Subject: Spraying drone for contract growers

Hello,

We sell and service farm machinery, and many of our customers spray small, steep or wet fields that a tractor can't enter. We want a battery crop spraying quadcopter to offer them, and expect to sell about 1,000 a year.

It should carry 20 litres of spray and weigh no more than 50 kg at take-off. With a full tank we need at least 6 minutes of flight, and full thrust of at least 1.7 times the take-off weight, so that it can climb and brake in gusts. Spray flow should reach 5 L/min, shared between four outlets. Our customers keep their own nozzle bodies, which have a G1/4 male thread 10 mm long. The hose stems that we stock for the outlets have a G1/8 male thread 5 mm long.

One person drives it from field to field in a van. Folded, it must stand in a space 850 mm square and 750 mm high. Folding, refilling and changing the battery must need no tools, because they happen many times a day with gloves on.

It works in rain, dust and drifting pesticide, and is hosed down every evening. Everything electrical that stays on the craft should be protected to IP65. It lands on rough headlands, sometimes hard.

Our workshops will repair it. They must be able to change a motor or a damaged arm with ordinary hand tools and without soldering, and to take the tank out for cleaning without dismantling the landing gear.

Please tell us openly where a target is tight or still has to be proved.

Regards,
Product manager, farm machinery

## Design

**What the brief means in newtons**

My mass budget is 24.2 kg dry with battery, so 44.2 kg with 20 kg of spray. Hover then takes 44.2 × 9.81 / 4 = 108 N per rotor, or 123 N at the 50 kg limit. I size the structure for 216 N per rotor, the motor's full thrust. For a hard landing I take 2 g, which is 217 N per leg.

**1. Four large rotors on a 1,400 mm diagonal**

The propellers are 900 mm across. Neighbouring motors stand 1,400 / √2 = 990 mm apart, which leaves 90 mm between tips. Six rotors with the same disc area would be 735 mm across and, with the same gap, need a 1,650 mm diagonal and two more arms to fold. Six could survive a failed motor. Four can't, and I accept that only with nobody underneath: the flight controller holds the craft inside a mapped area, at no more than 5 m/s and 5 m above the mapped ground, and cuts all motors within half a second if one fails. At worst the other three push an empty craft until then at 3 × 216 / 24.2 = 27 m/s², slanting upward. It covers 5 m meanwhile, then flies on at 14 m/s for 1.8 s, so it lands about 30 m away on level ground. With 3 m for position error, I set 40 m of cleared ground round the area, which may cost unsprayed edges. Down a slope of 1 in 2, the steepest that I allow so far, it covers 5 m, then flies on at 16 m/s for 2.8 s and lands about 50 m away, so on sloping fields I set 60 m on the downhill side. Whether small fields can spare this is a question to you, still open. These limits are set on every craft before delivery; the cut-off has to be tested.

**2. Direct-drive motors**

With 70 % rotor efficiency, hover at 50 kg takes 1.55 kW per rotor at about 3,540 rpm, or 4.2 N m. The motor is rated at 5.3 N m. Full thrust at 4,700 rpm needs 7.4 N m against a 9 N m peak. At 100 rpm/V and 51.8 V the no-load speed is 5,180 rpm, so no reducer is needed if windings, leads and pack together lose under 4.8 V at full thrust, which has to be measured. Two sealed 6901 bearings carry the shaft.

**3. Arms that fold sideways**

Folding down looks simpler, but each nozzle hangs 278 mm below its arm. Turned inward from a hinge 335 mm out, it would run into the tank. The arms instead swing 137° about upright pins, until each lamp lies in a clip on the next arm. The blades fold back along the arms. The folded craft is about 730 mm square and 638 mm high.

The fold pin sits 34 mm beside the tube's axis, which leaves a 25 mm cable bore open. A hand-turned M50 × 1.5 sleeve closes the joint, and an O-ring seals the sleeve to the outer half. At full thrust the joint face carries 216 N × 0.34 m = 73 N m. Merely to stop the 48 mm face from tipping open about its rim takes 73 / 0.024 = 3.0 kN, but 5 N m by hand gives only about 0.7 kN. Even hover takes 1.5 kN. The sleeve therefore carries changing tension: fatigue of its thread and the cast halves has to be worked out, and the joint needs an endurance test. Each sleeve also needs a spring catch, lifted by hand, that locks it only when fully home, or it could work loose and let the arm fold in flight. That need is missed so far: the catch's place, its tooth and a spring that gloves can lift but vibration can't have still to be worked out and tried. This catch and motors sealed to IP65 must be in place before release; the model still lacks both.

**4. Arm loads meet in two plates, not in the tub**

Each inner arm is an eight-sided 6061 extrusion, 37 mm across flats, so it can't turn in its clamp. At the clamp's edge it sees 216 N × 0.561 m = 121 N m, about 42 MPa. The clamps stand between a 3 mm 5052 floor plate and a 3 mm phenolic laminate deck, 60 mm apart. The couple of about 2 kN runs through these, not through the moulded PA6-GF30 tub.

The outer arm is a 40 × 2 mm phenolic laminate tube. Where it leaves the hinge it sees 63 N m, or 29 MPa. It weighs half as much as the same tube in aluminium but bends more, roughly 6 mm at full thrust. Arm vibration must be tested.

**5. Metal inside the blade roots**

I estimate 5 kN of pull per blade at 4,700 rpm. A nylon eye alone would creep round its pivot, so each PA6-GF30 blade is moulded over a 3 mm 7075 core. The core's eye sees 5,000 / (2 × 7 × 3) = 119 MPa on average, more at its hole's edge, and the neck about 180 MPa with bending. Fatigue at both must be calculated, then proved by spinning. One core serves both hands of blade when turned over.

**6. Tank below, battery on top of it**

The tub is 73 mm deep and the pack 118 mm high, and the pack's corners would run into the arms' clamps, so it can't go inside without a much larger hull. It lies in a bay on the tank, held by two hook-and-loop straps, and slides out to the rear. The filler is at the nose, clear of it.

The tank rests on four shelves bolted to clamps on the legs. With the battery out, and its plug, two hoses and eight screws undone, it drops 45 mm and slides forward between the legs. The pump hangs 56 mm above the ground, so 11 mm stays free under it on a level floor.

The legs are 18 × 2 mm 7075 tube. In an even 2 g landing each sees 217 N × 0.156 m = 34 N m below its socket, or 93 MPa against a yield of about 500; one leg taking it all would see 373 MPa.

**7. One nozzle under each motor**

A spray boom would need its own folding joints. Rods under the motors use the arms that are there already, and the rotors' wash carries the spray down. Four nozzles at 1.25 L/min give 5 L/min, from a 3.5 bar diaphragm pump with a filter before it and a flow meter after it.

**8. Power and cables**

The 14-cell, 22 Ah pack holds 1,140 Wh. I budget 7.7 kW in flight, which is 149 A. Full thrust draws 4 × 84 = 336 A, close to the 350 A plug's rating. The main links are bolted, and every arm has its own plug in the tub. The leads pass through the arms with 200 mm of slack coiled in each outer tube; folding takes up 78 mm. Clear 8 mm hoses run below the arms.

Each speed controller is potted in a die-cast housing under its motor. The motor plugs into it by three pins, so it comes off with four screws and no soldering.

**Making, at 1,000 a year**

- Tub, canopy, belly cover, blades, clips, skid tees, lenses, filler neck and cap: injection moulded. They need draft.
- Tank: rotationally moulded HDPE. Its size scatters as it shrinks, so the plates have slots and the shelves wide holes.
- Hinge halves, leg sockets, controller housings and covers, camera housing: die-cast A380, machined only for fits, threads, grooves, slots and holes.
- Inner arms, root clamps, pod saddles and caps, lock sleeves, tank clamps and shelves: 6061 extrusions, sawn and machined.
- Floor, battery and pump plates, tee brackets, pod lids and blade cores: laser-cut sheet.
- Hubs and hub bars: milled. Rod heads: turned.
- Legs, skids, braces, drop rods and outer arms: sawn tube.
- Distribution board: a printed circuit with its main terminals pressed in.
- Deck: routed. Flat gaskets, cap seal, cap strap and arm bungs: die-cut.
- Arm seals and phase bushes: compression moulded. Skid sleeves: moulded foam.
- Bought: motors, controllers, battery, pump, flow meter, nozzles, avionics, lamps, connectors and fasteners.

**Assembly and service**

1. Fit the floor plate, camera, battery socket, root clamps and leg sockets to the tub.
2. Build and test each pod on the bench.
3. Bond the outer tubes into their hinge halves; add sleeves, pods, rods and lamps.
4. Clamp the inner arms, pin on the outer arms and draw the leads through.
5. Close the belly with the distribution board on its cover, then bolt the links and plug in the arms from above.
6. Fit legs, tank clamps and skids, then the complete tank.
7. Fit the deck, avionics and canopy, then the balanced propellers and the battery.

To change an outer arm, open the canopy and deck, unplug its leads, free its hose, unscrew the sleeve and remove the fold pin. Two more screws free the inner arm.

**Check against the brief**

| Target | Verdict |
|---|---|
| 20 L | To be tested: about 22.3 L to the brim by my slice estimate (3.7 L below 168.5 mm from the ground, 15.4 L from there to 284 mm, 3.2 L above); 1 % more shrinkage each way would take 0.7 L of the 2.3 L air space. A tank 10 mm shallower would hold 1.2 L less, and such shrinkage would leave it only 0.4 L of air; the price is a pump 10 mm nearer the ground |
| 50 kg at take-off | Met on the budget, 44.2 kg; weigh the first craft |
| Thrust 1.7 times weight | 4 × 216 / 434 = 1.99 on motor ratings; to be tested |
| 6 minutes, full tank | 80 % of 1,140 Wh at 7.7 kW gives 7.1 minutes; to be tested |
| 5 L/min | Equal to the pump's rating, with no reserve; to be tested, with a larger pump if it falls short |
| G1/4 and G1/8 threads | Met: 12 and 6.5 mm deep |
| 850 mm square, 750 mm high | Met: about 730 and 638 mm |
| Folding, filling and battery without tools | Met as drawn, by hand-turned sleeves and cap, straps and a pull-out plug; the sleeves' catch is still to come, and handling with gloves to be tested |
| IP65 | Missed by the motors, which are open from below: a motor sealed to IP65 that still gives 4.2 N m without overheating has to be found and tried; hull, controllers and camera are sealed, to be tested; the battery socket still needs an IP65 rating and a cap for hosing with the pack out; pump, flow meter, float switch and arm lamps are ordered to IP65 |
| Drifting pesticide | Not shown: solvents in sprays can crack the polycarbonate lenses and ASA canopy; try both with customers' products, and change the plastic if it suffers |
| Motor and arm repair without soldering | Met |
| Tank out with landing gear on | Met, once the battery is out |
| Hard landings | Legs at 93 MPa in an even 2 g landing, 373 MPa if one takes it all; their sockets and skid tees are not yet calculated; the pump, only 56 mm up, needs a guard that still lets the tank out; drops on rough ground to be tested |

The weak spots are the lack of a spare rotor, the open motors, the hand-tight fold joint without its catch, the flexible outer arms and the low pump.

design.py (build123d, millimetres) builds the pieces and their assembly, and ends with product, the parts list, where each made piece names the folder of its shop programs. Its other words: bodies: what moves as one, the first standing still; joins: how the copies of a body hold; joints: a tree, each at 0 in the pose drawn; stops: copies that meet at the end of a range; couples: gears, screws, belts and cables; followers: pushed along until they touch; cables: drawn only; order: each copy with the way it comes from, and how far; show: about six seconds of the product at work; slings: cloth or cord fast to two bodies; limbs: a latch, tab or flap that bends as part of its piece; yearly: how many are made in a year; spec: the ratings, loads, sizes and flows of such a product; drives: what moves each axis; tools: tool points with their payload; balances: it walks, flies, swims or balances. Part 1 of 5:

FILE: design.py
"""Crop spraying quadcopter: 1400 mm X frame, folding arms and blades, 20 litre tank, four pressure nozzles."""

import functools
import math

from build123d import *


# ---- Skeleton. The nose points to -y. Heights in the body, arms and pods count from the arms' axis.
ARM_Z = 522
ARM_ANGLES = (45, 135, 225, 315)
SPINS = (-1, 1, -1, 1)  # 1: anticlockwise from above
MOTOR_R = 700
PIN_R, PIN_Y = 335, 34  # fold pin: from the centre, and beside the tube
BLADE_PIN = 36
LEG_Y, LEG_SPLAY = 62, 20
SKID_X, SKID_Z = 279, 17

# ---- Tub, canopy and deck
NOSE_Y, SIDE_X, ARM_FACE, WAIST = 174, 142, 165, (116, 8)
TUB_RIM, TUB_CHINE, TUB_BOTTOM = 31, -26, -42
TUB_WALL, TUB_DRAFT, TUB_TUCK = 3, 1, 10
TUB_FLOOR = TUB_BOTTOM + TUB_WALL
ARM_PORT_D = 46
GILL_PLACES, GILL_TOP = (0.14, 0.46, 0.78), 6  # along the rear flanks
GRILLE_PITCH, GRILLE_COUNT, ARM_GRILLE_COUNT = 10, 9, 5
HATCH, HATCH_SCREW, FLOOR_RIB = 104, 60, 24  # belly opening, its screws and the ribs that they stand on
HATCH_BOSS, HATCH_PILOT = 12, 10  # from the belly; the bosses are blind, so that no screw leads into the hull
HATCH_RING, HATCH_RING_R, HATCH_GROOVE = 54.4, 11, (2.6, 1.5)  # O-ring 130 x 2: half its span, its corners, its groove
LOOM_PORT = (-40, 100)  # leads to the pump and the sensors
LOOM = ((4, 0, -2), (3, 0, 2.5))  # each lead's diameter and place in the port
CAMERA_LEADS, BATTERY_LEAD_D = ((3, -2.2, 0), (3, 2.2, 0)), 10
GASKET_T, GASKET_W, GASKET_SQUEEZE = 4, 4.5, 1.3
CANOPY_EDGE, CANOPY_WALL = TUB_RIM + GASKET_T - GASKET_SQUEEZE, 2.5
SPINE_HALF, SPINE_FOOT = 54, 66
CREASE_Y, CREASE_H = 85, 0.8  # the spine steps up toward the tail
SPINE_ROWS = ((-186, 37), (-150, 55), (-105, 73), (-45, 85), (20, 86), (85, 77), (140, 60), (186, 39))  # y, height
BROW_ROWS = ((-188, 29, 0.43), (-140, 50, 0.38), (-91, 66, 0.34), (-40, 75, 0.43), (24, 78, 0.56))  # y, height, fall
RUMP_ROWS = ((-6, 72, 118, 45, 42), (55, 70, 106, 49, 45), (105, 59, 96, 46, 42), (145, 47, 88, 41, 38), (188, 28, 79, 24, 21))  # y, height, crease x, height above and below it
CANOPY_SCREWS = [(sx * x, sy * y) for x, y in ((74, 140), (123, 66)) for sx in (1, -1) for sy in (1, -1)]
POST_FLOOR, POST_D, SEAL_WASHER_T = 4, 11.4, 0.5
DECK_Z, DECK_T, DECK_INSET = 24, 3, 5
DECK_TOP = DECK_Z + DECK_T
DECK_HOLE, DECK_NUT_D, DECK_NUT_HEAD = 4.3, 5, 0.8  # M3 blind rivet nuts carry the canopy
POST_FOOT = DECK_TOP + DECK_NUT_HEAD
FLOOR_PLATE = ((97, 22), (109, 36), (117, 82), (82, 117), (51, 86))  # one quarter of the ring that ties the root clamps together
FLOOR_WELL, FLOOR_PLATE_T, LIMITER_D = ((66, 47), (47, 66)), 3, 8
CLAMP_BASE = TUB_FLOOR + FLOOR_PLATE_T
WELL_X, WELL_SIZE = 48, (36, 92)  # cable wells beside the flight controller
DECK_PORTS, DECK_PORT_D = ((0, -54), (0, 54)), 20
CAMERA_Z, CAMERA_DEPTH, CAMERA_WALL = 10, 29, 2
CAMERA_OUTLINE = ((45, -18), (54, -7), (54, 6), (44, 15), (30, 15), (23, 20))
LENS_AT, SPOT_X, CAMERA_SCREW_X, WINDOW_D = -4, 34, 19, 14
CAMERA_SCREWS = ((-CAMERA_SCREW_X, LENS_AT), (CAMERA_SCREW_X, LENS_AT))
CAMERA_WELL_D, CAMERA_DRAFT = 7.8, 2  # the screws' wells have a die casting's draft
WALL_GASKET_T, WALL_GAP = 1, 0.8  # behind the camera and the battery socket
INLET_Z, INLET_FLANGE = -12, (72, 26, 7)  # the battery socket on the tub's rear wall
INLET_SCREWS, POLE_X, POLE_D = ((-31, 0), (31, 0)), 13, 16
POLES = ((-POLE_X, 0), (POLE_X, 0))
BELLY_SIZE, BELLY_DEPTH, BELLY_FLANGE = 132, 12, 4
BOARD_SIZE, BOARD_T, BOARD_Z, BOARD_SCREW = 94, 4, -44, 41
MOTOR_SOCKET_AT, MOTOR_SOCKET_PITCH = (33, 24), 11  # XT90
SMALL_SOCKETS, SMALL_SOCKET_PITCH = [(-19, 13.5 - 9 * k) for k in range(4)], 5  # XT30 for pump, power module, bus hub and camera
FUSE_X, FUSE_LEGS, FUSE_HOLE = -9, (0, 7.62, 26.59, 34.21), 2.54  # clips for a 6.3 x 32 fuse beside each XT30
TERMINALS, TERMINAL_W, TERMINAL_H = ((-POLE_X, 37), (POLE_X, 37)), 16, 10  # press-fit terminals for the battery links
TERMINAL_PINS, TERMINAL_HOLE = [(2.54 * (i - 2.5), 2.54 * (j - 2.5)) for i in range(6) for j in range(6)], 1.5
TERMINAL_PIN = 1.13  # square: only its corners, 1.6 across, bite into the plating
LUG_TOE = 10  # the links' lugs turn toward each other, so that the two currents' fields cancel at the compass
GROMMET_HOLE = 12
VENT_AT, VENT_D, VENT_PITCH = (0, -122), 32, 1.5  # M32 x 1.5; it lets the barometer feel the outside air
VENT_NUT_FLATS, RIB_HALF = 36, 1.1
END_RIB = VENT_NUT_FLATS / 2 + 0.2 + RIB_HALF  # the ribs in the nose hold the vent's nut by its flats

# ---- Arms
ARM_FLATS, ARM_CORNER, ARM_BORE, ARM_FROM, ARM_TO = 37, 6, 33, 93, 322
ARM_RIB_W, ARM_RIB_AT = 9, 14  # the ribs take the screws' threads
ARM_NOSE_D, ARM_NOSE = 36, 4  # lead-in for the seal and the clamp
SOCKET_PLAY, SOCKET_LEAD_IN, CLAMP_PLAY = 0.4, 1, 0.4  # over the extrusion's flats
ARM_BUNG_AT, ARM_BUNG_T = 95, 5
ARM_LEADS = ((5, 3.2, 0, 1), (5, -3.2, 0, 1), (3, 0, 5.5, -4.5))  # diameter, place in the arm, and place along the pod's grommet
BRAID_D, BRAID_FROM, BRAID_TO, BRAID_Z = 14, -60, 110, 1.2  # sleeve over the leads, counted from the fold pin
TWIST_FROM, TWIST_TO, TWIST_TURNS = 105, 265, 2  # the leads are twisted in the inner arm, for the compass's sake
COIL_R, COIL_FROM, COIL_TO, COIL_TURNS = 14.5, 510, 585, 3  # the leads' slack for folding
CLAMP_FROM, CLAMP_LENGTH, ROOT_SLIT, CLAMP_FOOT = 86, 53, 2, 6
CROSS_PIN_D, CROSS_PIN_LENGTH = 4, 24  # spring pins of the root clamps and the legs
STOP_PIN_R = ARM_FROM - CROSS_PIN_D / 2
CLAMP_SCREW_Y = 25
CLAMP_SCREWS = [(r, side * CLAMP_SCREW_Y) for r in (101, 131) for side in (1, -1)]
ROOT_SCREW_R, CLAMP_CROWN = 116, ARM_FLATS / 2 + 3.5
ROOT_PINCH = (ROOT_SCREW_R, CLAMP_SCREW_Y)  # holds the arm while the deck is off
SEAL_D, SEAL_LENGTH = 54, 17
SOCKET_MOUTH, SOCKET_FLATS = -68, 43.5  # hinge sizes count from the pin
BLOCK_FROM, BLOCK_TO, BLOCK_FLATS = -14, 11, 53
HINGE_SCREWS, GLUE_PORT_D = (-55, -25), 9
BUTT_X, THREAD_D, THREAD_PITCH, THREAD_FROM = 25, 50, 1.5, 14  # M50 x 1.5
EYE_R, TONGUE_T, TONGUE_PLAY, TONGUE_EDGE = 8, 18, 0.2, 13
FINGERS = ((8.5, 14.5), (18.8, 24.8))
FOLD_PIN_D, FOLD_PIN_LENGTH = 6, 50  # ISO 7379; its shoulder is 0.4 longer than the fingers span, so that the nut doesn't bend them
KNUCKLE_GROOVE_W, KNUCKLE_GROOVE_R, KNUCKLE_SAW_D, KNUCKLE_ARC = 3, 6, 20, (45, 150)  # parts the tongue's eye into two ribs
SLOT_END, SLOT_FLOOR = -9, 13
FLANGE_D, FLANGE_TO, BARREL_D, BARREL_TO = 48, 30, 45, 72
THROAT_D, CABLE_BORE, SEAT_BORE = 33, 25, 35
TUBE_D, TUBE_WALL, TUBE_FROM = 40, 2, 31
TUBE_SEAT = TUBE_D + 0.2
HINGE_DOWEL_X, HINGE_DOWEL_LENGTH = 60, 4  # the pins end short of the tube's bore
HINGE_DOWEL_SINK = 4  # the sleeve's O-ring slides over these holes as it goes on
SLEEVE_FROM, SLEEVE_LENGTH, SLEEVE_D, SLEEVE_FLUTES = 12, 61, 56, 24
SLEEVE_TAPER, SLEEVE_NOSE_D, COLLAR_FROM, COLLAR_D = 28, 53, 54, 51  # the collar has room for the opened retaining ring
SLEEVE_BORE, SLEEVE_RELIEF_D = BARREL_D + 0.4, THREAD_D + 0.6
RING_AT, RING_GROOVE_W, RING_GROOVE_D = 25, 2.8, 48.2  # O-ring 45 x 2
RING_LEAD, RING_LEAD_ANGLE, RING_LEAD_R = 2, 20, 2  # its lead-in on the barrel, to ISO 3601-2; it goes on with silicone grease
SLEEVE_TURNS, SLEEVE_PLAY_D = 10, 48.4
KEEPER_X, KEEPER_W, KEEPER_GROOVE_D, KEEPER_D = 68, 1.2, 44, 46.4  # retaining ring that keeps the sleeve on its half
KEEPER_GROOVE_W = KEEPER_W + 0.1
CLIP_X, CLIP_WIDTH, CLIP_BACK, CLIP_SCREW_Z, CLIP_DRAFT = 5, 12, 4, 7, 0.6
CLIP_JAW, CLIP_JAW_T, CLIP_HOOD, CLIP_LIP = 24, 3.4, 14, 2.4
CLIP_ROOT_Z, CLIP_GIVE = -13, 12  # where the clip bends, and by how many degrees at most
PIP_ALONG, PIP_BESIDE, PIP_TIP, PIP_W = 12, 5.2, 18.4, 3  # the catch, behind the folded lamp's lowest rib
PIP_HOLD, PIP_LEAD = 45, 28  # its slopes along the lamp's path
HOSE_D, HOSE_Z, INNER_TIE_R, OUTER_TIE_R = 8, -30, 234, 495  # the clear hoses, with their slack under the hinges

# ---- Pods; sizes count from the motor's axis
SADDLE_FROM, POD_END, SADDLE_HALF, SADDLE_TOP = -48, 44, 23, 23
EAR_HALF, EAR_TOP, EAR_BOTTOM = 31, -3, -9
CAP_HALF_LENGTH, CAP_TOP, CAP_EAR, CAP_BOTTOM = 36, -10.5, -15.5, -30
CAP_SCREWS = [(x, y) for x in (-14, 14) for y in (26.5, -26.5)]
MOTOR_SCREWS = [(x, y) for x in (-22.5, 22.5) for y in (22.5, -22.5)]
MOTOR_SCREW_SEAT, MOTOR_SCREW_BORE, MOTOR_SCREW_HOLE, KEY_HOLE = 16, 8, 4.3, 5
ROD_SCREW_SEAT, ROD_SCREW_GROOVE = -21, 15
POD_DOWELS, POD_DOWEL_Z, WEEP_X = (-9, 9), 7, 35
SADDLE_BORE = TUBE_D + 0.4
LOOM_X, LOOM_HOLE, PLUG_WAY, DRAIN_X = -33, 16, 25, -41  # the arm's XT90 plug passes the saddle and the tube
LAMP_LEAD = (2, 5.5, 0)
POD_LEADS = (*[(d, x, y) for d, y, _, x in ARM_LEADS], LAMP_LEAD)
HOUSING_FROM, HOUSING_HALF, HOUSING_H, HOUSING_WALL = -85, 28, 16, 2.5
POD_GASKET_T, POD_GAP = 1.5, 1.2
COVER_Z, COVER_H, COVER_FLANGE, COVER_SCREWS = HOUSING_H + POD_GAP, 17, 2.5, ((-63, 22), (-63, -22))
LID_FROM, LID_Z, LID_T, LID_SCREWS = -55, COVER_Z + COVER_FLANGE, 2, ((38.5, 22.5), (38.5, -22.5))
POD_BOSSES = ((MOTOR_SCREWS, 6, 7.4, 4.6), (COVER_SCREWS + LID_SCREWS, 5, 6, 3.8))  # places, half width, and the cover's spigot and hole there
BOSS_POCKET_D, BOSS_POCKET_DEPTH = 5.4, 9.5  # cores out the tapped bosses from below
PHASE_X, PHASE_PITCH, PHASE_SLOT = 27, 8, 10  # the motor plugs into its speed controller
PHASES = [(PHASE_X, k * PHASE_PITCH) for k in (-1, 0, 1)]
PHASE_PIN_D, PHASE_SOCKET_D, PHASE_LIP, PHASE_SQUEEZE = 5, 6.4, 1, 0.2  # 5 mm bullet contacts, and the lips of the bush that seals round them
MOTOR_Z, BELL_D, MOTOR_H = SADDLE_TOP + LID_Z + LID_T, 105, 37
BEARING_ZS = (3, 21)  # 6901
LAMP_LENGTH, LAMP_D, LAMP_RIB_R = 20, 44, 21.6
LAMP_EAR_X, LAMP_EAR_T, LAMP_EAR_R, LAMP_EAR_H = 4.2, 2.8, 30, 6
HEAD_D, HEAD_LENGTH, HEAD_SOCKET, HEAD_THREAD = 19, 88, 14, 10
FEED_Z, FEED_ANGLE = -67, 42
FEED_SEAT, FEED_SEAT_D, FEED_STUD = 6.5, 13.5, 5  # spot face for the nipple, from the rod's axis
ROD_D, ROD_WALL, ROD_LENGTH = 16, 2.5, 94
ROD_TOP = CAP_BOTTOM - HEAD_LENGTH + HEAD_SOCKET
G14_D, G14_PITCH = 13.16, 1.337  # G1/4 pipe thread
G18_D, G18_PITCH = 9.73, 0.907  # G1/8 pipe thread

# ---- Propellers
HUB_WIDTH, HUB_T, HUB_PILOT = 32, 11, 10
HUB_SCREWS = [(x, y) for x in (-11, 11) for y in (-11, 11)]  # M4 on a 31 mm circle
ROOT_R, ROOT_T, SPRING_GAP, WASHER_D, WASHER_T = 16, 12, 0.9, 26, 0.5
PIVOT_D, PIVOT_PLAY, PIVOT_CHAMFER, BUSH_D = 12, 0.04, 0.5, 14  # the pivots are part of the hub and run in steel-backed bushes
SPRING_D, SPRING_T, SPRING_BITE = 24, 0.6, 0.1  # curved washer that keeps a folded blade where it is put
POST_FROM, POST_TO, POST_HALF = 15.2, 19.7, 8
HUB_H = HUB_T + ROOT_T + SPRING_GAP + 2 * WASHER_T
BAR_EYE_D, BAR_WAIST, BAR_BLEND, BAR_T, BAR_RIB_W, BAR_RIB_H, BAR_HOLE = 28, 14, 6, 4, 12, 2, 6.4  # the hub's screws pass beside the waist
BAR_SOCKET = 2  # the pivots stand in the bar, which props their ends
PIVOT_TOP = HUB_H + BAR_SOCKET
SHANK_END, GATE_FLAT = 33, 0.3
CORE_T, CORE_R = 3, 14  # the metal eye that is moulded into each root
TANG_FROM, TANG_WAIST, TANG_END, TANG_R = 14, (34, 2, 8.5), (80, -2), 2.5  # its tang runs out through the neck: station, middle and half width
TANG_NOTCHES, TANG_NOTCH_D, TANG_NOTCH_DEPTH = (41, 52, 63, 74), 5, 1.5  # the nylon hooks into both its edges
CORE_KEYS = (((13.5, 6.5), (13.5, -6.5)), 5), (((46.5, 1), (57.5, 0)), 4)  # and flows through these holes
CORE_PINS, CORE_DOWEL, CORE_PIN_D = ((-10.5, 0), (6, 9), (6, -9), (23, 0), (68.5, -1)), (18.5, 1), 3  # hold it in the mould, which takes it only the right way up
CORE_SIDE = {1: Rot(0, 0, 0), -1: Rot(180, 0, 0)}  # turned over, the same core serves a clockwise blade
# from the pin: station, leading edge, trailing edge, pitch angle, thickness
BLADE_ROWS = ((14, 13, -13, 0, 10.4), (34, 16, -17, 1, 7.2), (56, 21, -27, 4, 6), (80, 25, -37, 9, 5.8), (110, 27, -41, 17, 5.7), (150, 27, -38, 14, 5.3),
              (200, 26, -33, 11, 4.7), (260, 23, -27, 9, 4), (320, 19, -22, 7, 3.3), (370, 14, -18, 6, 2.8), (398, 9, -16, 6, 2.4), (414, 3, -14, 6, 2))

# ---- Landing gear
LEG_D, LEG_WALL, LEG_CHAMFER = 18, 2, 1
BELLY_Z = ARM_Z + TUB_BOTTOM
SOCKET_R, SOCKET_LENGTH, SOCKET_FLANGE = 13, 36, 6
SOCKET_HOLES = ((-9, 19), (-9, -19), (-30, 0))
PINCH_X, PINCH_END, PINCH_HALF, CLAMP_SLIT = 19.5, 25, 6.5, 1.5
SOCKET_PINCH_X, SOCKET_EAR_HALF, SOCKET_EAR_FILLET = 16, 8, 3  # the cast ears are stout, with their screws close to the leg
SOCKET_PINCH_ZS, SOCKET_NOTCH, CLAMP_NOTCH, NOTCH_X = (-18, -30), 4, 6, 14  # a notch parts the two screws' ears
SOCKET_PIN_Z, SHELF_PIN_Z = -10, -19  # cross pins that carry the tank and set its height
SHELF_Z, SHELF_T, SHELF_REACH, SHELF_HALF = 266, 20, 47.5, 7
SHELF_COLLAR, SHELF_PINCH_ZS = 35, (-16, -35)  # the collar is as long as a sawn extrusion must be
SHELF_FACE, SHELF_FLANGE, SHELF_FLANGE_HALF, SHELF_H = 12.5, 6, 22, 40  # the shelves unbolt from the clamps and come away with the tank
SHELF_BOLTS = ((17.5, -6), (-17.5, -6))  # across and up the leg
SHELF_HOLE = 6.5  # takes up the tank's shrinkage
BRACE_D, BRACE_WALL, BRACE_HOLE, BRACE_AT = 10, 1.5, 10.2, (-15, -31)
TEE_HALF, TEE_FLOOR, TEE_HEIGHT, TEE_SCREW, TEE_BOSS = 16, 12.5, 42, 28, 14.5
SKID_LENGTH, FOOT_D, FOOT_FROM, FOOT_LENGTH = 570, 34, 93, 200
LEG_TIE_Z = 375

# ---- Tank and spray gear
TANK_ROUND, TANK_WALL, BELT_Z, TANK_TOP, TANK_BOTTOM = 12, 3, 284, 327, 118
NECK_TILT, BROW_Y, NECK_Y = 8, -195, -250
SHOULDER = ((156, -144, BELT_Z), (36, -314, BELT_Z), (96, BROW_Y, TANK_TOP - TANK_ROUND))  # corners of the facet beside the filler
BAY_FLOOR, BAY_HALF, BAY_FRONT, BAY_OPEN = 296, 103, -142, 118
PAD_H, PAD_YS = 4, (-124, 20, 170)
PLATE_Z, PLATE_T = BAY_FLOOR + PAD_H, 2
PLATE_SCREWS = [(x, y) for y in (PAD_YS[0], PAD_YS[-1]) for x in (-50, 50)]
FLUTE_X, FLUTE_HALF, TANK_SCREW_X = 136, 20, 151
SUMP_Y, SUMP_D, SUMP_DEPTH, OUTLET_HOLE = -88, 50, 8, 22
FLOAT_AT = (0, -30)
RIM_DIMPLES = ((130, -69), (-130, -69))
DASHES, DASH_LENGTH, DASH_R, DASH_DEPTH = ((38, 32), (54, 21), (76, 11), (40, 7), (116, 15), (130, 5)), 22, 8, 1.2  # along and up the front shoulders
PLATE_SLOT, PUMP_SLOT = 9.5, 7.5  # the inserts' places scatter by 1 % with the tank's shrinkage
PUMP_SCREWS = [(x, y) for y in (0, 116) for x in (-44, 44)]
PUMP_PLATE_Z = TANK_BOTTOM - PAD_H - PLATE_T
PIPE_Z, PUMP_Y, METER_Y, SPLITTER_REACH = 82, 12, 138, 58  # pump and meter lie across the flow, so that their hoses are loops
PUMP_FOOT_HOLES, METER_FOOT_HOLES = [(x, y) for x in (-76, -14) for y in (-18, 18)], ((-14, 0), (14, 0))
TAB_X, TAB_Y, TAB_HALF, TAB_R, TAB_DROP = -58, 56, 15, 2, 30  # tab of the pump plate for the tank's socket
TANK_SOCKET_D, TANK_SOCKET_DROP = 17, 17  # SP17
INSERT_D, INSERT_LENGTH = 6, 10
NECK_D, NECK_PITCH, NECK_BORE, NECK_H, NECK_FLANGE, NECK_HOLE = 110, 3, 100, 25, 4, 104.7  # M110 x 3
LID_D, LID_LOBES, LID_H, LID_WALL, LID_SKIRT_Z = 118, 12, 23, 3, 6.7
LID_DIMPLE = (-46, 17)
CAP_SEAL_T = 2
STRAP_W, STRAP_T, STRAP_BEND, STRAP_SCREWS, STRAP_BOSS = 16, 2, 79, ((-12, -73), (12, -73)), 4.5
BATTERY, BATTERY_Y, BELT_YS = (174, 260, 118), 18, (-40, 80)
GRIP_X, GRIP_W, GRIP_T = 62, 30, 4  # rubber strips that carry the battery clear of the screw heads
STOP_HALF, STOP_RELIEF, STOP_R, STOP_PLAY = 30, 2, 2, 0.5  # tabs of the battery plate
BATTERY_STOPS = [(side, BATTERY_Y + side * (BATTERY[1] / 2 + STOP_PLAY - STOP_R), height) for side, height in ((-1, 16), (1, 10))]  # front stop and rear lip: way, start of the bend, height
SIDE_TEE = (143, -26, 480)
TEE_EAR, TEE_REACH = 13, 21

PITCH = {3: 0.5, 4: 0.7, 5: 0.8, 6: 1, 8: 1.25}
UP, DOWN = (Align.CENTER, Align.CENTER, Align.MIN), (Align.CENTER, Align.CENTER, Align.MAX)


def tan(degrees):
    return math.tan(math.radians(degrees))


def leg_x(z):
    """How far out the legs' axis is at a height above the floor."""
    return SKID_X - (z - SKID_Z) * tan(LEG_SPLAY)


def spot(frame, *point):
    return tuple(round(v, 3) for v in (frame * Pos(*point)).position)


def way(frame, *direction):
    return tuple(round(v, 6) for v in ((frame * Pos(*direction)).position - frame.position).normalized())


def facing(at, direction):
    """A place whose z points along the direction."""
    return Plane(origin=at, z_dir=direction).location


# ---- Frames
BODY = Pos(0, 0, ARM_Z)
ARMS = [BODY * Rot(0, 0, angle) for angle in ARM_ANGLES]
HINGES = [arm * Pos(PIN_R, 0, 0) for arm in ARMS]
PODS = [arm * Pos(MOTOR_R, 0, 0) for arm in ARMS]
MOTORS = [pod * Pos(0, 0, MOTOR_Z) for pod in PODS]
BELLS = [motor * Rot(0, 0, 90) for motor in MOTORS]
HUBS = [bell * Pos(0, 0, MOTOR_H) for bell in BELLS]
BLADE_PINS = [hub * Rot(0, 0, turn) * Pos(BLADE_PIN, 0, 0) for hub in HUBS for turn in (0, 180)]
FEED_PORT = Pos(0, 0, FEED_Z) * Rot(0, FEED_ANGLE - 90, 0)  # in the rod head
FEEDS = [pod * Pos(0, 0, CAP_BOTTOM) * FEED_PORT for pod in PODS]
NOZZLES = [pod * Pos(0, 0, ROD_TOP - ROD_LENGTH) for pod in PODS]
ALONG_X = Plane.YZ.location  # lays a piece's z along the arm
CORNERS = ((1, 1), (-1, 1), (-1, -1), (1, -1))  # in the order of the arms
SPLAY, LEVEL = Rot(0, -LEG_SPLAY, 0), Rot(0, LEG_SPLAY, 0)
CLIP_SEAT = Pos(CLIP_X, CLIP_X * tan(1.5) - BLOCK_FLATS / 2, 0) * Rot(0, 0, 1.5)  # on the hinge's drafted flat
END_WALL = Pos(0, -NOSE_Y, TUB_RIM) * Rot(90 + TUB_DRAFT, 0, 0) * Pos(0, -TUB_RIM, 0)
NOSE, TAIL = BODY * END_WALL * Pos(0, CAMERA_Z, 0), BODY * Rot(0, 0, 180) * END_WALL * Pos(0, INLET_Z, 0)
CAMERA_SEAT, INLET = NOSE * Pos(0, 0, WALL_GAP), TAIL * Pos(0, 0, WALL_GAP)
BOARD = BODY * Pos(0, 0, BOARD_Z)
NECK = Pos(0, NECK_Y, TANK_TOP - TANK_ROUND - (BROW_Y - NECK_Y) * tan(NECK_TILT)) * Rot(NECK_TILT, 0, 0) * Pos(0, 0, TANK_ROUND)
PUMP, METER = Pos(0, PUMP_Y, PIPE_Z) * Rot(0, 0, -90), Pos(0, METER_Y, PIPE_Z) * Rot(0, 0, 90)
PUMP_FEET = [spot(frame, *hole, 0)[:2] for frame, holes in ((PUMP, PUMP_FOOT_HOLES), (METER, METER_FOOT_HOLES)) for hole in holes]
SIDE_TEES = [Pos(side * SIDE_TEE[0], *SIDE_TEE[1:]) * Rot(0, 0, 90 - 90 * side) for side in (1, -1)]
SPLITTER = METER * Pos(0, SPLITTER_REACH, 0) * Rot(0, -90, 0) * Rot(-90, 0, 0)


def on_legs(z):
    """Level frames on the four legs' axes at a height, with x outboard."""
    return [Pos(sx * leg_x(z), sy * LEG_Y, z) * Rot(0, 0, 90 - 90 * sx) for sx, sy in CORNERS]


LEG_TOPS, SHELVES = on_legs(BELLY_Z), on_legs(SHELF_Z)
SKID_TEES = [foot * SPLAY * Plane.YZ.location for foot in on_legs(SKID_Z)]
LEG_LENGTH = (BELLY_Z - SKID_Z) / math.cos(math.radians(LEG_SPLAY)) - TEE_FLOOR
TUBE_LENGTH = MOTOR_R + POD_END - PIN_R - TUBE_FROM
# Two screws of each leg socket go on into the root clamp, whose foot has the same holes on both sides.
CLAMP_FEET = [(r, side * y) for x, t in (SOCKET_HOLES[0], SOCKET_HOLES[2]) for r, y, _ in [spot(ARMS[0].inverse() * LEG_TOPS[0], x, t, 0)] for side in (1, -1)]
SOCKET_CLAMP_SCREWS = [spot(top, x, y * sx * sy, 0)[:2] for top, (sx, sy) in zip(LEG_TOPS, CORNERS) for x, y in (SOCKET_HOLES[0], SOCKET_HOLES[2])]
SOCKET_NUT_SCREWS = [spot(top, SOCKET_HOLES[1][0], SOCKET_HOLES[1][1] * sx * sy, 0)[:2] for top, (sx, sy) in zip(LEG_TOPS, CORNERS)]
FOOT_SCREWS = [spot(arm, r, y, 0)[:2] for arm, (sx, sy) in zip(ARMS, CORNERS) for r, y in CLAMP_FEET if y * sx * sy > 0]
HATCH_SCREWS = [(sx * x, sy * y) for x, y in ((HATCH_SCREW, FLOOR_RIB), (FLOOR_RIB, HATCH_SCREW)) for sx, sy in CORNERS]
BOARD_SCREWS = [(sx * BOARD_SCREW, sy * BOARD_SCREW) for sx, sy in CORNERS]
FLOOR_SCREWS, STOP_PINS = SOCKET_CLAMP_SCREWS + SOCKET_NUT_SCREWS + FOOT_SCREWS, [spot(arm, STOP_PIN_R, 0, 0)[:2] for arm in ARMS]
MOTOR_SOCKETS = [(sx * MOTOR_SOCKET_AT[0], sy * MOTOR_SOCKET_AT[1]) for sx, sy in CORNERS]
DECK_SCREWS = [spot(arm, r, y, 0)[:2] for arm in ARMS for r, y in CLAMP_SCREWS]
TANK_SCREWS = [(sx * TANK_SCREW_X, sy * LEG_Y) for sx, sy in CORNERS]
BRACKET_SPAN = Vector(SIDE_TEE[0] - TEE_EAR, SIDE_TEE[1]) - Vector(*SOCKET_NUT_SCREWS[3])
# An arm folds until its lamp meets the back of the next arm's clip, and a blade until its shank meets the hub's post.
LAMP_TIP = Vector(MOTOR_R + POD_END + LAMP_LENGTH - PIN_R, LAMP_RIB_R - PIN_Y)
FOLD = round(math.degrees(math.acos((BLOCK_FLATS / 2 + CLIP_BACK - PIN_R) / LAMP_TIP.length) - math.atan2(LAMP_TIP.Y, LAMP_TIP.X)), 2)
FOLDED_LAMP = (HINGES[1] * CLIP_SEAT).inverse() * HINGES[0] * Pos(0, PIN_Y, 0) * Rot(0, 0, FOLD) * Pos(MOTOR_R + POD_END - PIN_R, -PIN_Y, 0)
PIP = spot(FOLDED_LAMP, PIP_ALONG, -PIP_BESIDE, 0)[:2]
POST_CORNER = Vector(BLADE_PIN - POST_TO, POST_HALF - 1)
BLADE_SWING = round(90 + math.degrees(math.acos(ROOT_R / POST_CORNER.length) - math.atan2(POST_CORNER.Y, POST_CORNER.X)), 1)


# ---- Holes, as the drill jigs take them
def drilled(at, along, d, depth, sink=0):
    return {"at": list(at), "along": list(along), "d": d, "depth": depth} | ({"countersink": sink} if sink else {})


def reamed(at, along, d, depth, sink=0):
    return drilled(at, along, round((d - 0.2) * 20) / 20, depth + 1, sink) | {"ream": d}


def tapped(at, along, m, length):
    return drilled(at, along, round(m - PITCH[m], 2), length + 3 * PITCH[m]) | {"tap": m, "tap_depth": length}


def cut_holes(holes):
    for hole in holes:
        r, depth = hole["d"] / 2, hole["depth"]
        with Locations(facing(hole["at"], hole["along"])):
            Cylinder(max(hole.get(size, 0) for size in ("d", "ream", "tap", "countersink")) / 2, 0.3, align=DOWN, mode=Mode.SUBTRACT)
            Cylinder(hole.get("ream", hole["d"]) / 2, depth, align=UP, mode=Mode.SUBTRACT)
            if "tap" in hole:
                Cylinder(hole["tap"] / 2, hole["tap_depth"], align=UP, mode=Mode.SUBTRACT)
            if "countersink" in hole:
                Cone(hole["countersink"] / 2, r / 2, (hole["countersink"] - r) / 2, align=UP, mode=Mode.SUBTRACT)
            with Locations((0, 0, depth)):
                Cone(r, 0, r * tan(31), align=UP, mode=Mode.SUBTRACT)


# ---- Sketches that several pieces use
def both_sides(half):
    """A closed outline from its half on +x."""
    return [*half, *[(-x, y) for x, y in reversed(half) if x]]


def four_sides(quarter):
    """A closed outline from its quarter on +x and +y."""
    return both_sides([*[(x, -y) for x, y in reversed(quarter)], *quarter])


def inset(corners, by):
    """An anticlockwise polygon with every side moved inward."""
    points, moved = [Vector(*c) for c in corners], []
    for before, corner, after in zip(points[-1:] + points, points, points[1:] + points[:1]):
        a, b = (Vector(-side.Y, side.X).normalized() for side in (corner - before, after - corner))
        moved.append(tuple(corner + (a + b) * (by / (1 + a.dot(b))))[:2])
    return moved


def outline(corners, radius=0, plane=Plane.XY):
    with BuildSketch() as sketch:
        Polygon(*corners, align=None)
        if radius:
            fillet(sketch.vertices(), radius)
    return plane * sketch.sketch


def box_corners(x0, x1, y0, y1):
    return [(x0, y0), (x1, y0), (x1, y1), (x0, y1)]


def square_corners(half):
    return box_corners(-half, half, -half, half)


def octagon_corners(flats):
    return [tuple(Vector(flats / 2, flats / 2 * tan(22.5)).rotate(Axis.Z, 45 * k))[:2] for k in range(8)]


def octagon(flats, radius, plane=Plane.XY):
    return outline(octagon_corners(flats), radius, plane)


def hexagon(flats):
    return outline([tuple(Vector(flats / 2, flats / 2 * tan(30)).rotate(Axis.Z, 60 * k))[:2] for k in range(6)])


def tapered(corners, radius, z0, z1, draft, plane=Plane.XY, mode=Mode.ADD):
    """A prism from z0 to z1 whose sides lean inward by the draft."""
    lean = abs(z1 - z0) * tan(draft)
    loft([outline(corners, radius, plane.offset(z0)), outline(inset(corners, lean), radius, plane.offset(z1))], ruled=True, mode=mode)


def pin(places, d, z0, z1, draft=1, mode=Mode.ADD):
    """Round bosses or core pins, d across at z0 and narrowing toward z1."""
    with Locations(*[Location((x, y, z0), (0 if z1 > z0 else 180, 0, 0)) for x, y in places]):
        if draft:
            Cone(d / 2, d / 2 - abs(z1 - z0) * tan(draft), abs(z1 - z0), align=UP, mode=mode)
        else:
            Cylinder(d / 2, abs(z1 - z0), align=UP, mode=mode)


def turned(profile, axis=Axis.Z, mode=Mode.ADD):
    """Revolves a profile of (diameter, place along the axis)."""
    points = [(d / 2, s) for d, s in profile] if axis == Axis.Z else [(s, d / 2) for d, s in profile]
    revolve(outline(points, plane=Plane.XZ).faces(), axis, mode=mode)


# ================================================================ Body
NOSE_X, SIDE_Y = ARM_FACE * math.sqrt(2) - NOSE_Y, ARM_FACE * math.sqrt(2) - SIDE_X
PLAN = both_sides([(NOSE_X, -NOSE_Y), (SIDE_X, -SIDE_Y), WAIST, (SIDE_X, SIDE_Y), (NOSE_X, NOSE_Y)])
WALL_HOLES = [drilled(spot(BODY.inverse() * wall, x, y, 0), way(wall, 0, 0, -1), d, 5)
              for wall, places, d in ((NOSE, CAMERA_SCREWS, 3.4), (NOSE, [(0, LENS_AT)], GROMMET_HOLE), (TAIL, INLET_SCREWS, 4.5), (TAIL, POLES, POLE_D + 1)) for x, y in places]


@functools.cache
def tub_body(wall=0):
    """The tub's outside or, with a wall, the room in it."""
    lean = (TUB_RIM - TUB_CHINE) * tan(TUB_DRAFT)
    rows = ((TUB_RIM, wall), (TUB_CHINE + 0.3 * wall, lean + wall), (TUB_BOTTOM + wall, lean + TUB_TUCK + 0.55 * wall))
    with BuildPart() as body:
        loft([outline(inset(PLAN, by), 5 - wall / 2, Plane.XY.offset(z)) for z, by in rows], ruled=True)
    return body.part


@functools.cache
def arm_ports():
    with BuildPart() as ports:
        with Locations(*[Rot(0, 0, angle) * Pos(ARM_FACE - 10, 0, 0) * ALONG_X for angle in ARM_ANGLES]):
            Cylinder(ARM_PORT_D / 2, 160, align=UP)
    return ports.part


@functools.cache
def tub_moulding():
    flank = Vector(SIDE_X, SIDE_Y) - Vector(*WAIST)
    with BuildPart() as gills:
        for share in GILL_PLACES:
            wall = Plane(origin=Vector(*WAIST) + flank * share, x_dir=flank, z_dir=(0, 0, 1))
            tapered(box_corners(-2.5, 2.5, -3, 2.4), 0, TUB_CHINE - 8, GILL_TOP, 1.2, wall)
        mirror(about=Plane.YZ)
    with BuildPart() as tub:
        add(tub_body())
        for turn, face, count in ((-90, NOSE_Y, GRILLE_COUNT), *[(angle, ARM_FACE, ARM_GRILLE_COUNT) for angle in ARM_ANGLES]):  # grilles under the nose and the arms
            for k in range(count):
                y = (k - count // 2) * GRILLE_PITCH
                tapered(box_corners(face - 13.5, face - 1.6, y - 1.6, y + 1.6), 0, TUB_CHINE - 0.5, TUB_BOTTOM + 2, 2, Plane.XY.rotated((0, 0, turn)))
        add(tub_body(TUB_WALL), mode=Mode.SUBTRACT)
        add(gills.part, mode=Mode.SUBTRACT)
        # Coaming of the belly hatch, floor ribs and screw bosses
        hatch = square_corners(HATCH / 2)
        tapered(inset(hatch, -2.4), 10, TUB_FLOOR, TUB_FLOOR + 8, 1)
        for turn in (0, 90, 180, 270):
            for side in (-1, 1):
                for x, start, end in [(FLOOR_RIB, HATCH / 2 + 1, HATCH_SCREW)] + ([] if turn % 180 else [(END_RIB, FLOOR_PLATE[-1][1] + 2, NOSE_Y - 16)]):
                    tapered(box_corners(side * x - RIB_HALF, side * x + RIB_HALF, start, end), 0, TUB_FLOOR, TUB_FLOOR + 7, 1, Plane.XY.rotated((0, 0, turn)))
        pin(HATCH_SCREWS, 7, TUB_FLOOR, TUB_BOTTOM + HATCH_BOSS)
        tapered(hatch, 8, TUB_FLOOR + 9, TUB_BOTTOM, 1, mode=Mode.SUBTRACT)
        pin(HATCH_SCREWS, 2.5, TUB_BOTTOM, TUB_BOTTOM + HATCH_PILOT, 0.6, Mode.SUBTRACT)
        pin(FLOOR_SCREWS, LIMITER_D, TUB_FLOOR, TUB_BOTTOM, 0, Mode.SUBTRACT)
        pin([LOOM_PORT], GROMMET_HOLE + 0.1, TUB_FLOOR, TUB_BOTTOM, mode=Mode.SUBTRACT)
        pin([VENT_AT], VENT_D + 0.4, TUB_FLOOR, TUB_BOTTOM, mode=Mode.SUBTRACT)
        add(arm_ports(), mode=Mode.SUBTRACT)
    return tub.part


def make_tub():
    with BuildPart() as tub:
        add(tub_moulding())
        cut_holes(WALL_HOLES)
    return tub.part


def make_floor_plate():
    with BuildPart() as plate:
        with BuildSketch():
            add(outline(four_sides(FLOOR_PLATE), 6))
            add(outline(four_sides(FLOOR_WELL), 12), mode=Mode.SUBTRACT)
            for places, d in ((FLOOR_SCREWS, 4.5), (STOP_PINS, CROSS_PIN_D + 0.3)):
                with Locations(*places):
                    Circle(d / 2, mode=Mode.SUBTRACT)
        extrude(amount=FLOOR_PLATE_T)
    return plate.part


def across(y, half):
    """A section across the canopy from the corners of its right half."""
    return outline(both_sides([(half[0][0], -40), *half]), plane=Plane.XZ.offset(-y))


@functools.cache
def canopy_body(wall=0):
    """A raised spine between two brows, with lower panels behind them; with a wall, the room under it."""
    sink, spine = 1.12 * wall, []
    for y, z in SPINE_ROWS:
        edge, top = SPINE_HALF - 0.2 * wall, z - sink
        with BuildSketch() as section:
            with BuildLine():
                Polyline((edge, top), (edge + 22, top - 20), (edge + 22, -30), (-edge - 22, -30), (-edge - 22, top - 20), (-edge, top))
                ThreePointArc((-edge, top), (0, top + 3), (edge, top))
            make_face()
        spine.append(Plane.XZ.offset(-y) * section.sketch)
    with BuildPart() as brows:
        loft([across(y, [(150, z - sink - (150 - SPINE_FOOT) * fall), (SPINE_FOOT - 6, z - sink + 6 * fall - 0.5), (30, z - sink - 4)]) for y, z, fall in BROW_ROWS])
        split(bisect_by=Plane(origin=(0, WAIST[1] - 1.1 * wall, 66), z_dir=(0, 1, 0.25)), keep=Keep.BOTTOM)
    with BuildPart() as tail:
        loft([Pos(0, 0, CREASE_H) * section for section in spine])
        split(bisect_by=Plane(origin=(0, CREASE_Y + wall, dict(SPINE_ROWS)[CREASE_Y]), z_dir=(0, 1, -0.5)))
    with BuildPart() as canopy:
        loft(spine)
        add(tail.part)
        add(brows.part)
        loft([across(y, [(148, low - sink - 5), (x + 4 - 0.3 * wall, low - sink), (x - 0.3 * wall, high - sink), (SPINE_FOOT - 8, z - sink + 3), (28, z - sink - 6)]) for y, z, x, high, low in RUMP_ROWS])
        tapered(inset(PLAN, wall - wall * tan(3)), 5 - wall / 2, CANOPY_EDGE - wall, 100, 3, mode=Mode.INTERSECT)
    return canopy.part


@functools.cache
def canopy_screw_wells():
    with BuildPart() as wells:
        pin(CANOPY_SCREWS, 8, 70, DECK_TOP + POST_FLOOR, 0.6)
        pin(CANOPY_SCREWS, 3.5, DECK_TOP + POST_FLOOR, POST_FOOT)
    return wells.part


@functools.cache
def make_canopy():
    with BuildPart() as posts:
        pin(CANOPY_SCREWS, POST_D, 60, POST_FOOT)
    with BuildPart() as room:
        add(canopy_body(CANOPY_WALL))
        add(posts.part, mode=Mode.SUBTRACT)
    with BuildPart() as canopy:
        add(canopy_body())
        pin(CANOPY_SCREWS, POST_D - 2 * (60 - CANOPY_EDGE) * tan(1), CANOPY_EDGE, POST_FOOT)
        add(room.part, mode=Mode.SUBTRACT)
        add(canopy_screw_wells(), mode=Mode.SUBTRACT)
    return canopy.part


def make_canopy_gasket():
    with BuildPart() as gasket:
        extrude(outline(PLAN, 5), GASKET_T)
        extrude(outline(inset(PLAN, GASKET_W), 3), GASKET_T, mode=Mode.SUBTRACT)
    return gasket.part


def make_deck():
    with BuildPart() as deck:
        extrude(outline(inset(PLAN, DECK_INSET), 6), DECK_T)
        with BuildSketch():
            with Locations((WELL_X, 0), (-WELL_X, 0)):
                RectangleRounded(*WELL_SIZE, 12)
            with Locations(*DECK_PORTS):
                Circle(DECK_PORT_D / 2)
            with Locations(*DECK_SCREWS):
                Circle(DECK_HOLE / 2)
            with Locations(*CANOPY_SCREWS):
                Circle(DECK_NUT_D / 2)
            with Locations(*[spot(arm, *at, 0)[:2] for arm in ARMS for at in ((ROOT_SCREW_R, 0), ROOT_PINCH)]):  # round the heads of the root clamps' screws
                Circle(9 / 2)
            with Locations(*[(side * CAMERA_SCREW_X, DECK_INSET - NOSE_Y) for side in (1, -1)]):  # for a spanner on the camera's nuts
                Circle(16 / 2)
        extrude(amount=DECK_T, mode=Mode.SUBTRACT)
    return deck.part


def make_belly_cover():
    floor = TUB_WALL - BELLY_DEPTH
    width, depth = HATCH_GROOVE
    with BuildPart() as groove:
        tapered(square_corners(HATCH_RING + width / 2), HATCH_RING_R + width / 2, 0, -depth, 2)
        tapered(square_corners(HATCH_RING - width / 2), HATCH_RING_R - width / 2, 0, -depth, -2, mode=Mode.SUBTRACT)
    with BuildPart() as cover:
        tapered(square_corners(BELLY_SIZE / 2), 16, 0, -BELLY_FLANGE, 2)
        tapered(square_corners(HATCH / 2 + 2), 11, -BELLY_FLANGE, -BELLY_DEPTH, 3)
        tapered(square_corners(HATCH / 2 - 0.5), 8, 0, floor, 3, mode=Mode.SUBTRACT)
        add(groove.part, mode=Mode.SUBTRACT)
        pin(BOARD_SCREWS, 6.6, floor, BOARD_Z - TUB_BOTTOM)
        pin(BOARD_SCREWS, 2.6, BOARD_Z - TUB_BOTTOM, floor - 0.5, 0.6, Mode.SUBTRACT)
        pin(HATCH_SCREWS, 3.5, 0, -BELLY_FLANGE, mode=Mode.SUBTRACT)
    return cover.part


BOARD_PADS = (([(x + dx, y + dy) for x, y in TERMINALS for dx, dy in TERMINAL_PINS], TERMINAL_HOLE),
              ([(x + side * MOTOR_SOCKET_PITCH / 2, y) for x, y in MOTOR_SOCKETS for side in (-1, 1)], 4.5),
              ([(x + side * SMALL_SOCKET_PITCH / 2, y) for x, y in SMALL_SOCKETS for side in (-1, 1)], 1.8),
              ([(FUSE_X + leg, y) for _, y in SMALL_SOCKETS for leg in FUSE_LEGS], FUSE_HOLE))


def make_distribution_board():
    with BuildPart() as board:
        with BuildSketch():
            RectangleRounded(BOARD_SIZE, BOARD_SIZE, 6)
            for places, d in (*BOARD_PADS, (BOARD_SCREWS, 3.2)):
                with Locations(*places):
                    Circle(d / 2, mode=Mode.SUBTRACT)
        extrude(amount=BOARD_T)
    return board.part

@functools.cache
def camera_room():
    with BuildPart() as room:
        tapered(inset(both_sides(CAMERA_OUTLINE), CAMERA_WALL), 1, 0, CAMERA_DEPTH - CAMERA_WALL, 5, mode=Mode.ADD)
        pin(CAMERA_SCREWS, CAMERA_WELL_D + 2 * CAMERA_WALL, CAMERA_DEPTH, 0, CAMERA_DRAFT, Mode.SUBTRACT)
    return room.part


def make_camera_housing():
    """It is the heat sink of the camera and its lamps: 6 W warm it by 14 K in the rotors' wash, and the lamps are lit only when the craft is armed."""
    with BuildPart() as housing:
        tapered(both_sides(CAMERA_OUTLINE), 2.5, 0, CAMERA_DEPTH, 5)
        fillet(housing.edges().group_by(Axis.Z)[-1], 1.5)
        add(camera_room(), mode=Mode.SUBTRACT)
        pin([(x, LENS_AT) for x in (-SPOT_X, 0, SPOT_X)], WINDOW_D + 0.3, CAMERA_DEPTH, CAMERA_DEPTH - CAMERA_WALL, 3, Mode.SUBTRACT)
        pin(CAMERA_SCREWS, CAMERA_WELL_D, CAMERA_DEPTH, POST_FLOOR, CAMERA_DRAFT, Mode.SUBTRACT)
        pin(CAMERA_SCREWS, 3.8, POST_FLOOR, 0, 3, Mode.SUBTRACT)
    return housing.part


def wall_gasket(plan, *holes):
    with BuildPart() as gasket:
        with BuildSketch():
            add(plan)
            for places, d in holes:
                with Locations(*places):
                    Circle(d / 2, mode=Mode.SUBTRACT)
        extrude(amount=WALL_GASKET_T)
    return gasket.part


def make_camera_gasket():
    return wall_gasket(outline(both_sides(CAMERA_OUTLINE), 2.5), (CAMERA_SCREWS, 3.2), ([(0, LENS_AT)], GROMMET_HOLE + 6))


def inlet_plan():
    length, width, _ = INLET_FLANGE
    return outline(box_corners(-length / 2, length / 2, -width / 2, width / 2), 4)


def make_socket_gasket():
    return wall_gasket(inlet_plan(), (INLET_SCREWS, 4.2), (POLES, POLE_D + 0.2))


# ================================================================ Arms
CLAMP_MID = CLAMP_FROM + CLAMP_LENGTH / 2
CLAMP_FOOT_HOLES = ([tapped((r - CLAMP_MID, y, CLAMP_BASE), (0, 0, 1), 4, CLAMP_FOOT + 1.5) | {"depth": CLAMP_FOOT + 2.5} for r, y in CLAMP_FEET]
                    + [drilled((STOP_PIN_R - CLAMP_MID, 0, CLAMP_BASE), (0, 0, 1), CROSS_PIN_D, CROSS_PIN_LENGTH)])
JAW_BOTTOM = -10


def arm_outline(play=0, plane=Plane.XY):
    """The inner arm's eight sides, wider across the flats by the play."""
    return octagon(ARM_FLATS + play, ARM_CORNER + play / 2, plane)


def root_clamp_section():
    foot = CLAMP_BASE + CLAMP_FOOT
    shell = both_sides([(21.5, CLAMP_BASE), (21.5, JAW_BOTTOM), (29.5, JAW_BOTTOM), (29.5, DECK_Z), (20.5, DECK_Z), (20.5, 15), (16, 15), (9, CLAMP_CROWN)])
    with BuildSketch() as section:
        add(outline(shell, 1))
        add(arm_outline(CLAMP_PLAY), mode=Mode.SUBTRACT)
        add(outline(both_sides([(17.5, foot), (17.5, -14), (9, -CLAMP_CROWN)]), 1), mode=Mode.SUBTRACT)
    return section.sketch


@functools.cache
def make_root_clamp():
    screws = [(r - CLAMP_MID, y) for r, y in (*CLAMP_SCREWS, ROOT_PINCH)]
    with BuildPart() as clamp:
        extrude(Plane.YZ * root_clamp_section(), CLAMP_LENGTH / 2, both=True)
        with Locations((0, CLAMP_SCREW_Y, 0)):
            Box(CLAMP_LENGTH, 20, ROOT_SLIT, mode=Mode.SUBTRACT)
        pin(screws, 4.5, DECK_Z, -ROOT_SLIT / 2, 0, Mode.SUBTRACT)
        pin(screws, 4, 0, JAW_BOTTOM, 0, Mode.SUBTRACT)
        pin([(ROOT_SCREW_R - CLAMP_MID, 0)], 4.3, DECK_Z, 0, 0, Mode.SUBTRACT)
        cut_holes(CLAMP_FOOT_HOLES)
    return clamp.part


HINGE_SCREW_WAYS = ((0, 1, 0), (0, -1, 0), (0, 0, 1))
ARM_HOLES = ([tapped(Vector(PIN_R + x - ARM_FROM, 0, 0) + Vector(out) * ARM_FLATS / 2, -Vector(out), 4, 6) for x in HINGE_SCREWS for out in HINGE_SCREW_WAYS]
             + [tapped((ROOT_SCREW_R - ARM_FROM, 0, ARM_FLATS / 2), (0, 0, -1), 4, 6)])


def inner_arm_bore(grown=0):
    with BuildSketch() as bore:
        Circle(ARM_BORE / 2 + grown)
        with PolarLocations(ARM_RIB_AT + 2 + grown, 4):
            Rectangle(4, ARM_RIB_W - 2 * grown, mode=Mode.SUBTRACT)
        fillet(bore.vertices(), 0.6)
    return bore.sketch


def inner_arm_section():
    with BuildSketch() as section:
        add(arm_outline())
        add(inner_arm_bore(), mode=Mode.SUBTRACT)
    return section.sketch


@functools.cache
def make_inner_arm():
    with BuildPart() as arm:
        extrude(Plane.YZ * inner_arm_section(), ARM_TO - ARM_FROM)
        turned([(ARM_NOSE_D, 0), (ARM_NOSE_D + ARM_NOSE, ARM_NOSE), (60, ARM_NOSE), (60, 0)], Axis.X, Mode.SUBTRACT)
        cut_holes(ARM_HOLES)
    return arm.part


@functools.cache
def make_arm_bung():
    """It closes the arm round the leads, and comes out with them. Knife slits from its holes to its rim are not drawn"""
    with BuildPart() as bung:
        extrude(inner_arm_bore(0.3), ARM_BUNG_T)
        for d, y, z, _ in ARM_LEADS:
            pin([(y, z)], 0.9 * d, 0, ARM_BUNG_T, 0, Mode.SUBTRACT)
    return bung.part


@functools.cache
def make_arm_seal():
    with BuildPart() as seal:
        Cylinder(SEAL_D / 2, SEAL_LENGTH, align=UP)
        fillet(seal.edges().sort_by(Axis.Z)[-1], 3)
        turned([(0, 0), (ARM_PORT_D + 1.6, 0), (ARM_PORT_D + 1.6, -5), (ARM_PORT_D - 1, -6.5), (0, -6.5)])
        extrude(arm_outline(-0.6), 20, both=True, mode=Mode.SUBTRACT)
    return seal.part


ARM_STOP = ARM_TO - PIN_R
STOCK = 0.6  # left on castings for machining
SHOULDER_GAP = 0.3  # between a thread relief and a moulded shoulder


def socket_half(x):
    return SOCKET_FLATS / 2 + (x - SOCKET_MOUTH) * tan(1)


HINGE_ROOT_HOLES = ([drilled(Vector(x, 0, 0) + Vector(out) * socket_half(x), -Vector(out), 4.5, 6, 9) for x in HINGE_SCREWS for out in HINGE_SCREW_WAYS]
                    + [drilled((x, 0, socket_half(x)), (0, 0, -1), GLUE_PORT_D, 6) for x in [sum(HINGE_SCREWS) / 2]]  # epoxy goes in here and fills the socket's play
                    + [tapped(spot(CLIP_SEAT, 0, 0, z), way(CLIP_SEAT, 0, 1, 0), 3, 9) for z in (-CLIP_SCREW_Z, CLIP_SCREW_Z)]
                    + [reamed((0, PIN_Y, FINGERS[1][1]), (0, 0, -1), FOLD_PIN_D + 0.05, 2 * FINGERS[1][1] + 1)])


@functools.cache
def hinge_root_cores():
    """What the two die halves form inside the root half: the arm's socket, and the cable way from the other end."""
    with BuildPart() as socket:
        tapered(octagon_corners(ARM_FLATS - 0.2), ARM_CORNER, SOCKET_MOUTH, ARM_STOP, 0.7, Plane.YZ)
    with BuildPart() as throat:
        turned([(0, ARM_STOP), (THROAT_D, ARM_STOP), (THROAT_D + 0.4, ARM_STOP + 3), (40, ARM_STOP + 6), (42, BUTT_X + STOCK), (0, BUTT_X + STOCK)], Axis.X)
    return socket.part, throat.part


@functools.cache
def hinge_root_casting():
    with BuildSketch() as plan:
        with BuildLine():
            arc = CenterArc((0, PIN_Y), EYE_R, 6, 168)
            Polyline(arc @ 1, (-10.5, 6), (10.5, 6), arc @ 0)
        make_face()
    with BuildPart() as fingers:
        for low, high in FINGERS:
            lean = 11 * tan(2)
            extrude(outline([(-11, low + lean), (0, low), (11, low + lean), (11, high - lean), (0, high), (-11, high - lean)], plane=Plane.XZ), 50, both=True)
        mirror(about=Plane.XY)
        extrude(plan.sketch, 30, both=True, mode=Mode.INTERSECT)
    with BuildPart() as casting:
        tapered(octagon_corners(SOCKET_FLATS), 6, SOCKET_MOUTH, BLOCK_FROM, -1, Plane.YZ)
        for end in (BLOCK_FROM, BLOCK_TO):
            tapered(octagon_corners(BLOCK_FLATS), 6, 0, end, 1.5, Plane.YZ)
        turned([(0, BLOCK_TO), (THREAD_D + 1.6, BLOCK_TO), (THREAD_D + 0.8, BUTT_X + STOCK), (0, BUTT_X + STOCK)], Axis.X)
        add(fingers.part)
        add(hinge_root_cores(), mode=Mode.SUBTRACT)
    return casting.part


@functools.cache
def make_hinge_root():
    slot = TONGUE_T + 2 * TONGUE_PLAY
    with BuildPart() as root:
        add(hinge_root_casting())
        extrude(arm_outline(SOCKET_PLAY, Plane.YZ.offset(SOCKET_MOUTH)), ARM_STOP - SOCKET_MOUTH, mode=Mode.SUBTRACT)
        loft([arm_outline(SOCKET_PLAY + 2 * (SOCKET_LEAD_IN - x), Plane.YZ.offset(SOCKET_MOUTH + x)) for x in (0, SOCKET_LEAD_IN)], ruled=True, mode=Mode.SUBTRACT)
        turned([(60, BLOCK_TO + SHOULDER_GAP), (THREAD_D - 2.4, BLOCK_TO + SHOULDER_GAP), (THREAD_D - 2.4, THREAD_FROM), (THREAD_D, THREAD_FROM),
                (THREAD_D, BUTT_X - 1), (THREAD_D - 2, BUTT_X), (0, BUTT_X), (0, BUTT_X + 2), (60, BUTT_X + 2)], Axis.X, Mode.SUBTRACT)
        extrude(outline(box_corners(SLOT_END, 40, -slot / 2, slot / 2), 4, Plane.XZ.offset(-SLOT_FLOOR)), -40, mode=Mode.SUBTRACT)
        extrude(outline(box_corners(-20, 20, -slot / 2, slot / 2), 0, Plane.XZ.offset(-BLOCK_FLATS / 2 - 0.1)), -20, mode=Mode.SUBTRACT)
        cut_holes(HINGE_ROOT_HOLES)
    return root.part


HINGE_TIP_HOLES = [reamed((0, PIN_Y, TONGUE_T / 2), (0, 0, -1), 8, TONGUE_T + 1), *[drilled((HINGE_DOWEL_X, side * BARREL_D / 2, 0), (0, -side, 0), 3, 5, HINGE_DOWEL_SINK) for side in (1, -1)]]
TIP_CAST_END = BARREL_TO + STOCK
RING_LEAD_X, BARREL_NOSE_D = BARREL_TO - RING_LEAD, BARREL_D - 2 * RING_LEAD * tan(RING_LEAD_ANGLE)
KEEPER_RAMP_FOOT = KEEPER_X + KEEPER_W - KEEPER_GROOVE_W  # the groove's unloaded flank is a ramp, which the O-ring climbs as it goes on
KEEPER_RAMP_X = KEEPER_RAMP_FOOT - (BARREL_D - KEEPER_GROOVE_D) / 2 / tan(RING_LEAD_ANGLE)
KNUCKLE_PATH = CenterArc((0, PIN_Y), KNUCKLE_GROOVE_R + KNUCKLE_SAW_D / 2, *KNUCKLE_ARC).edge()


@functools.cache
def hinge_tip_casting():
    with BuildSketch() as plan:
        with BuildLine():
            arc = CenterArc((0, PIN_Y), EYE_R, -10, 235)
            Polyline(arc @ 1, (7, TONGUE_EDGE), (BUTT_X + 2, TONGUE_EDGE), (BUTT_X + 2, 21.5), (10.5, 21.5), arc @ 0)
        make_face()
        fillet(plan.vertices().sort_by_distance((7, TONGUE_EDGE))[0], 10)  # the leads bend round this corner
    with BuildPart() as tongue:
        extrude(plan.sketch, TONGUE_T / 2, taper=1.5)
        mirror(about=Plane.XY)
    with BuildPart() as casting:
        turned([(CABLE_BORE, BUTT_X - 2), (FLANGE_D, BUTT_X - 2), (FLANGE_D, FLANGE_TO + STOCK), (BARREL_D + 2, FLANGE_TO + STOCK), (BARREL_D + 0.8, TIP_CAST_END),
                (TUBE_D - 0.7, TIP_CAST_END), (TUBE_D - 2, TUBE_FROM + STOCK), (SEAT_BORE, TUBE_FROM + STOCK), (SEAT_BORE - 0.6, FLANGE_TO), (CABLE_BORE + 0.4, FLANGE_TO), (CABLE_BORE, BUTT_X - 1)], Axis.X)
        extrude(outline([(BUTT_X - 1, 0), (BUTT_X - 0.3, 25), (0, 25), (0, -25), (BUTT_X - 0.3, -25)], plane=Plane.XZ), 25, both=True, mode=Mode.SUBTRACT)
        add(tongue.part)
        for side in (1, -1):
            pin([(0, PIN_Y)], 6.6, 0, side * TONGUE_T / 2, -2, Mode.SUBTRACT)
            pin([(6, 22.5)], 4, side * TONGUE_T / 2, side * 2, 2, Mode.SUBTRACT)  # cores out the tongue's root
    return casting.part
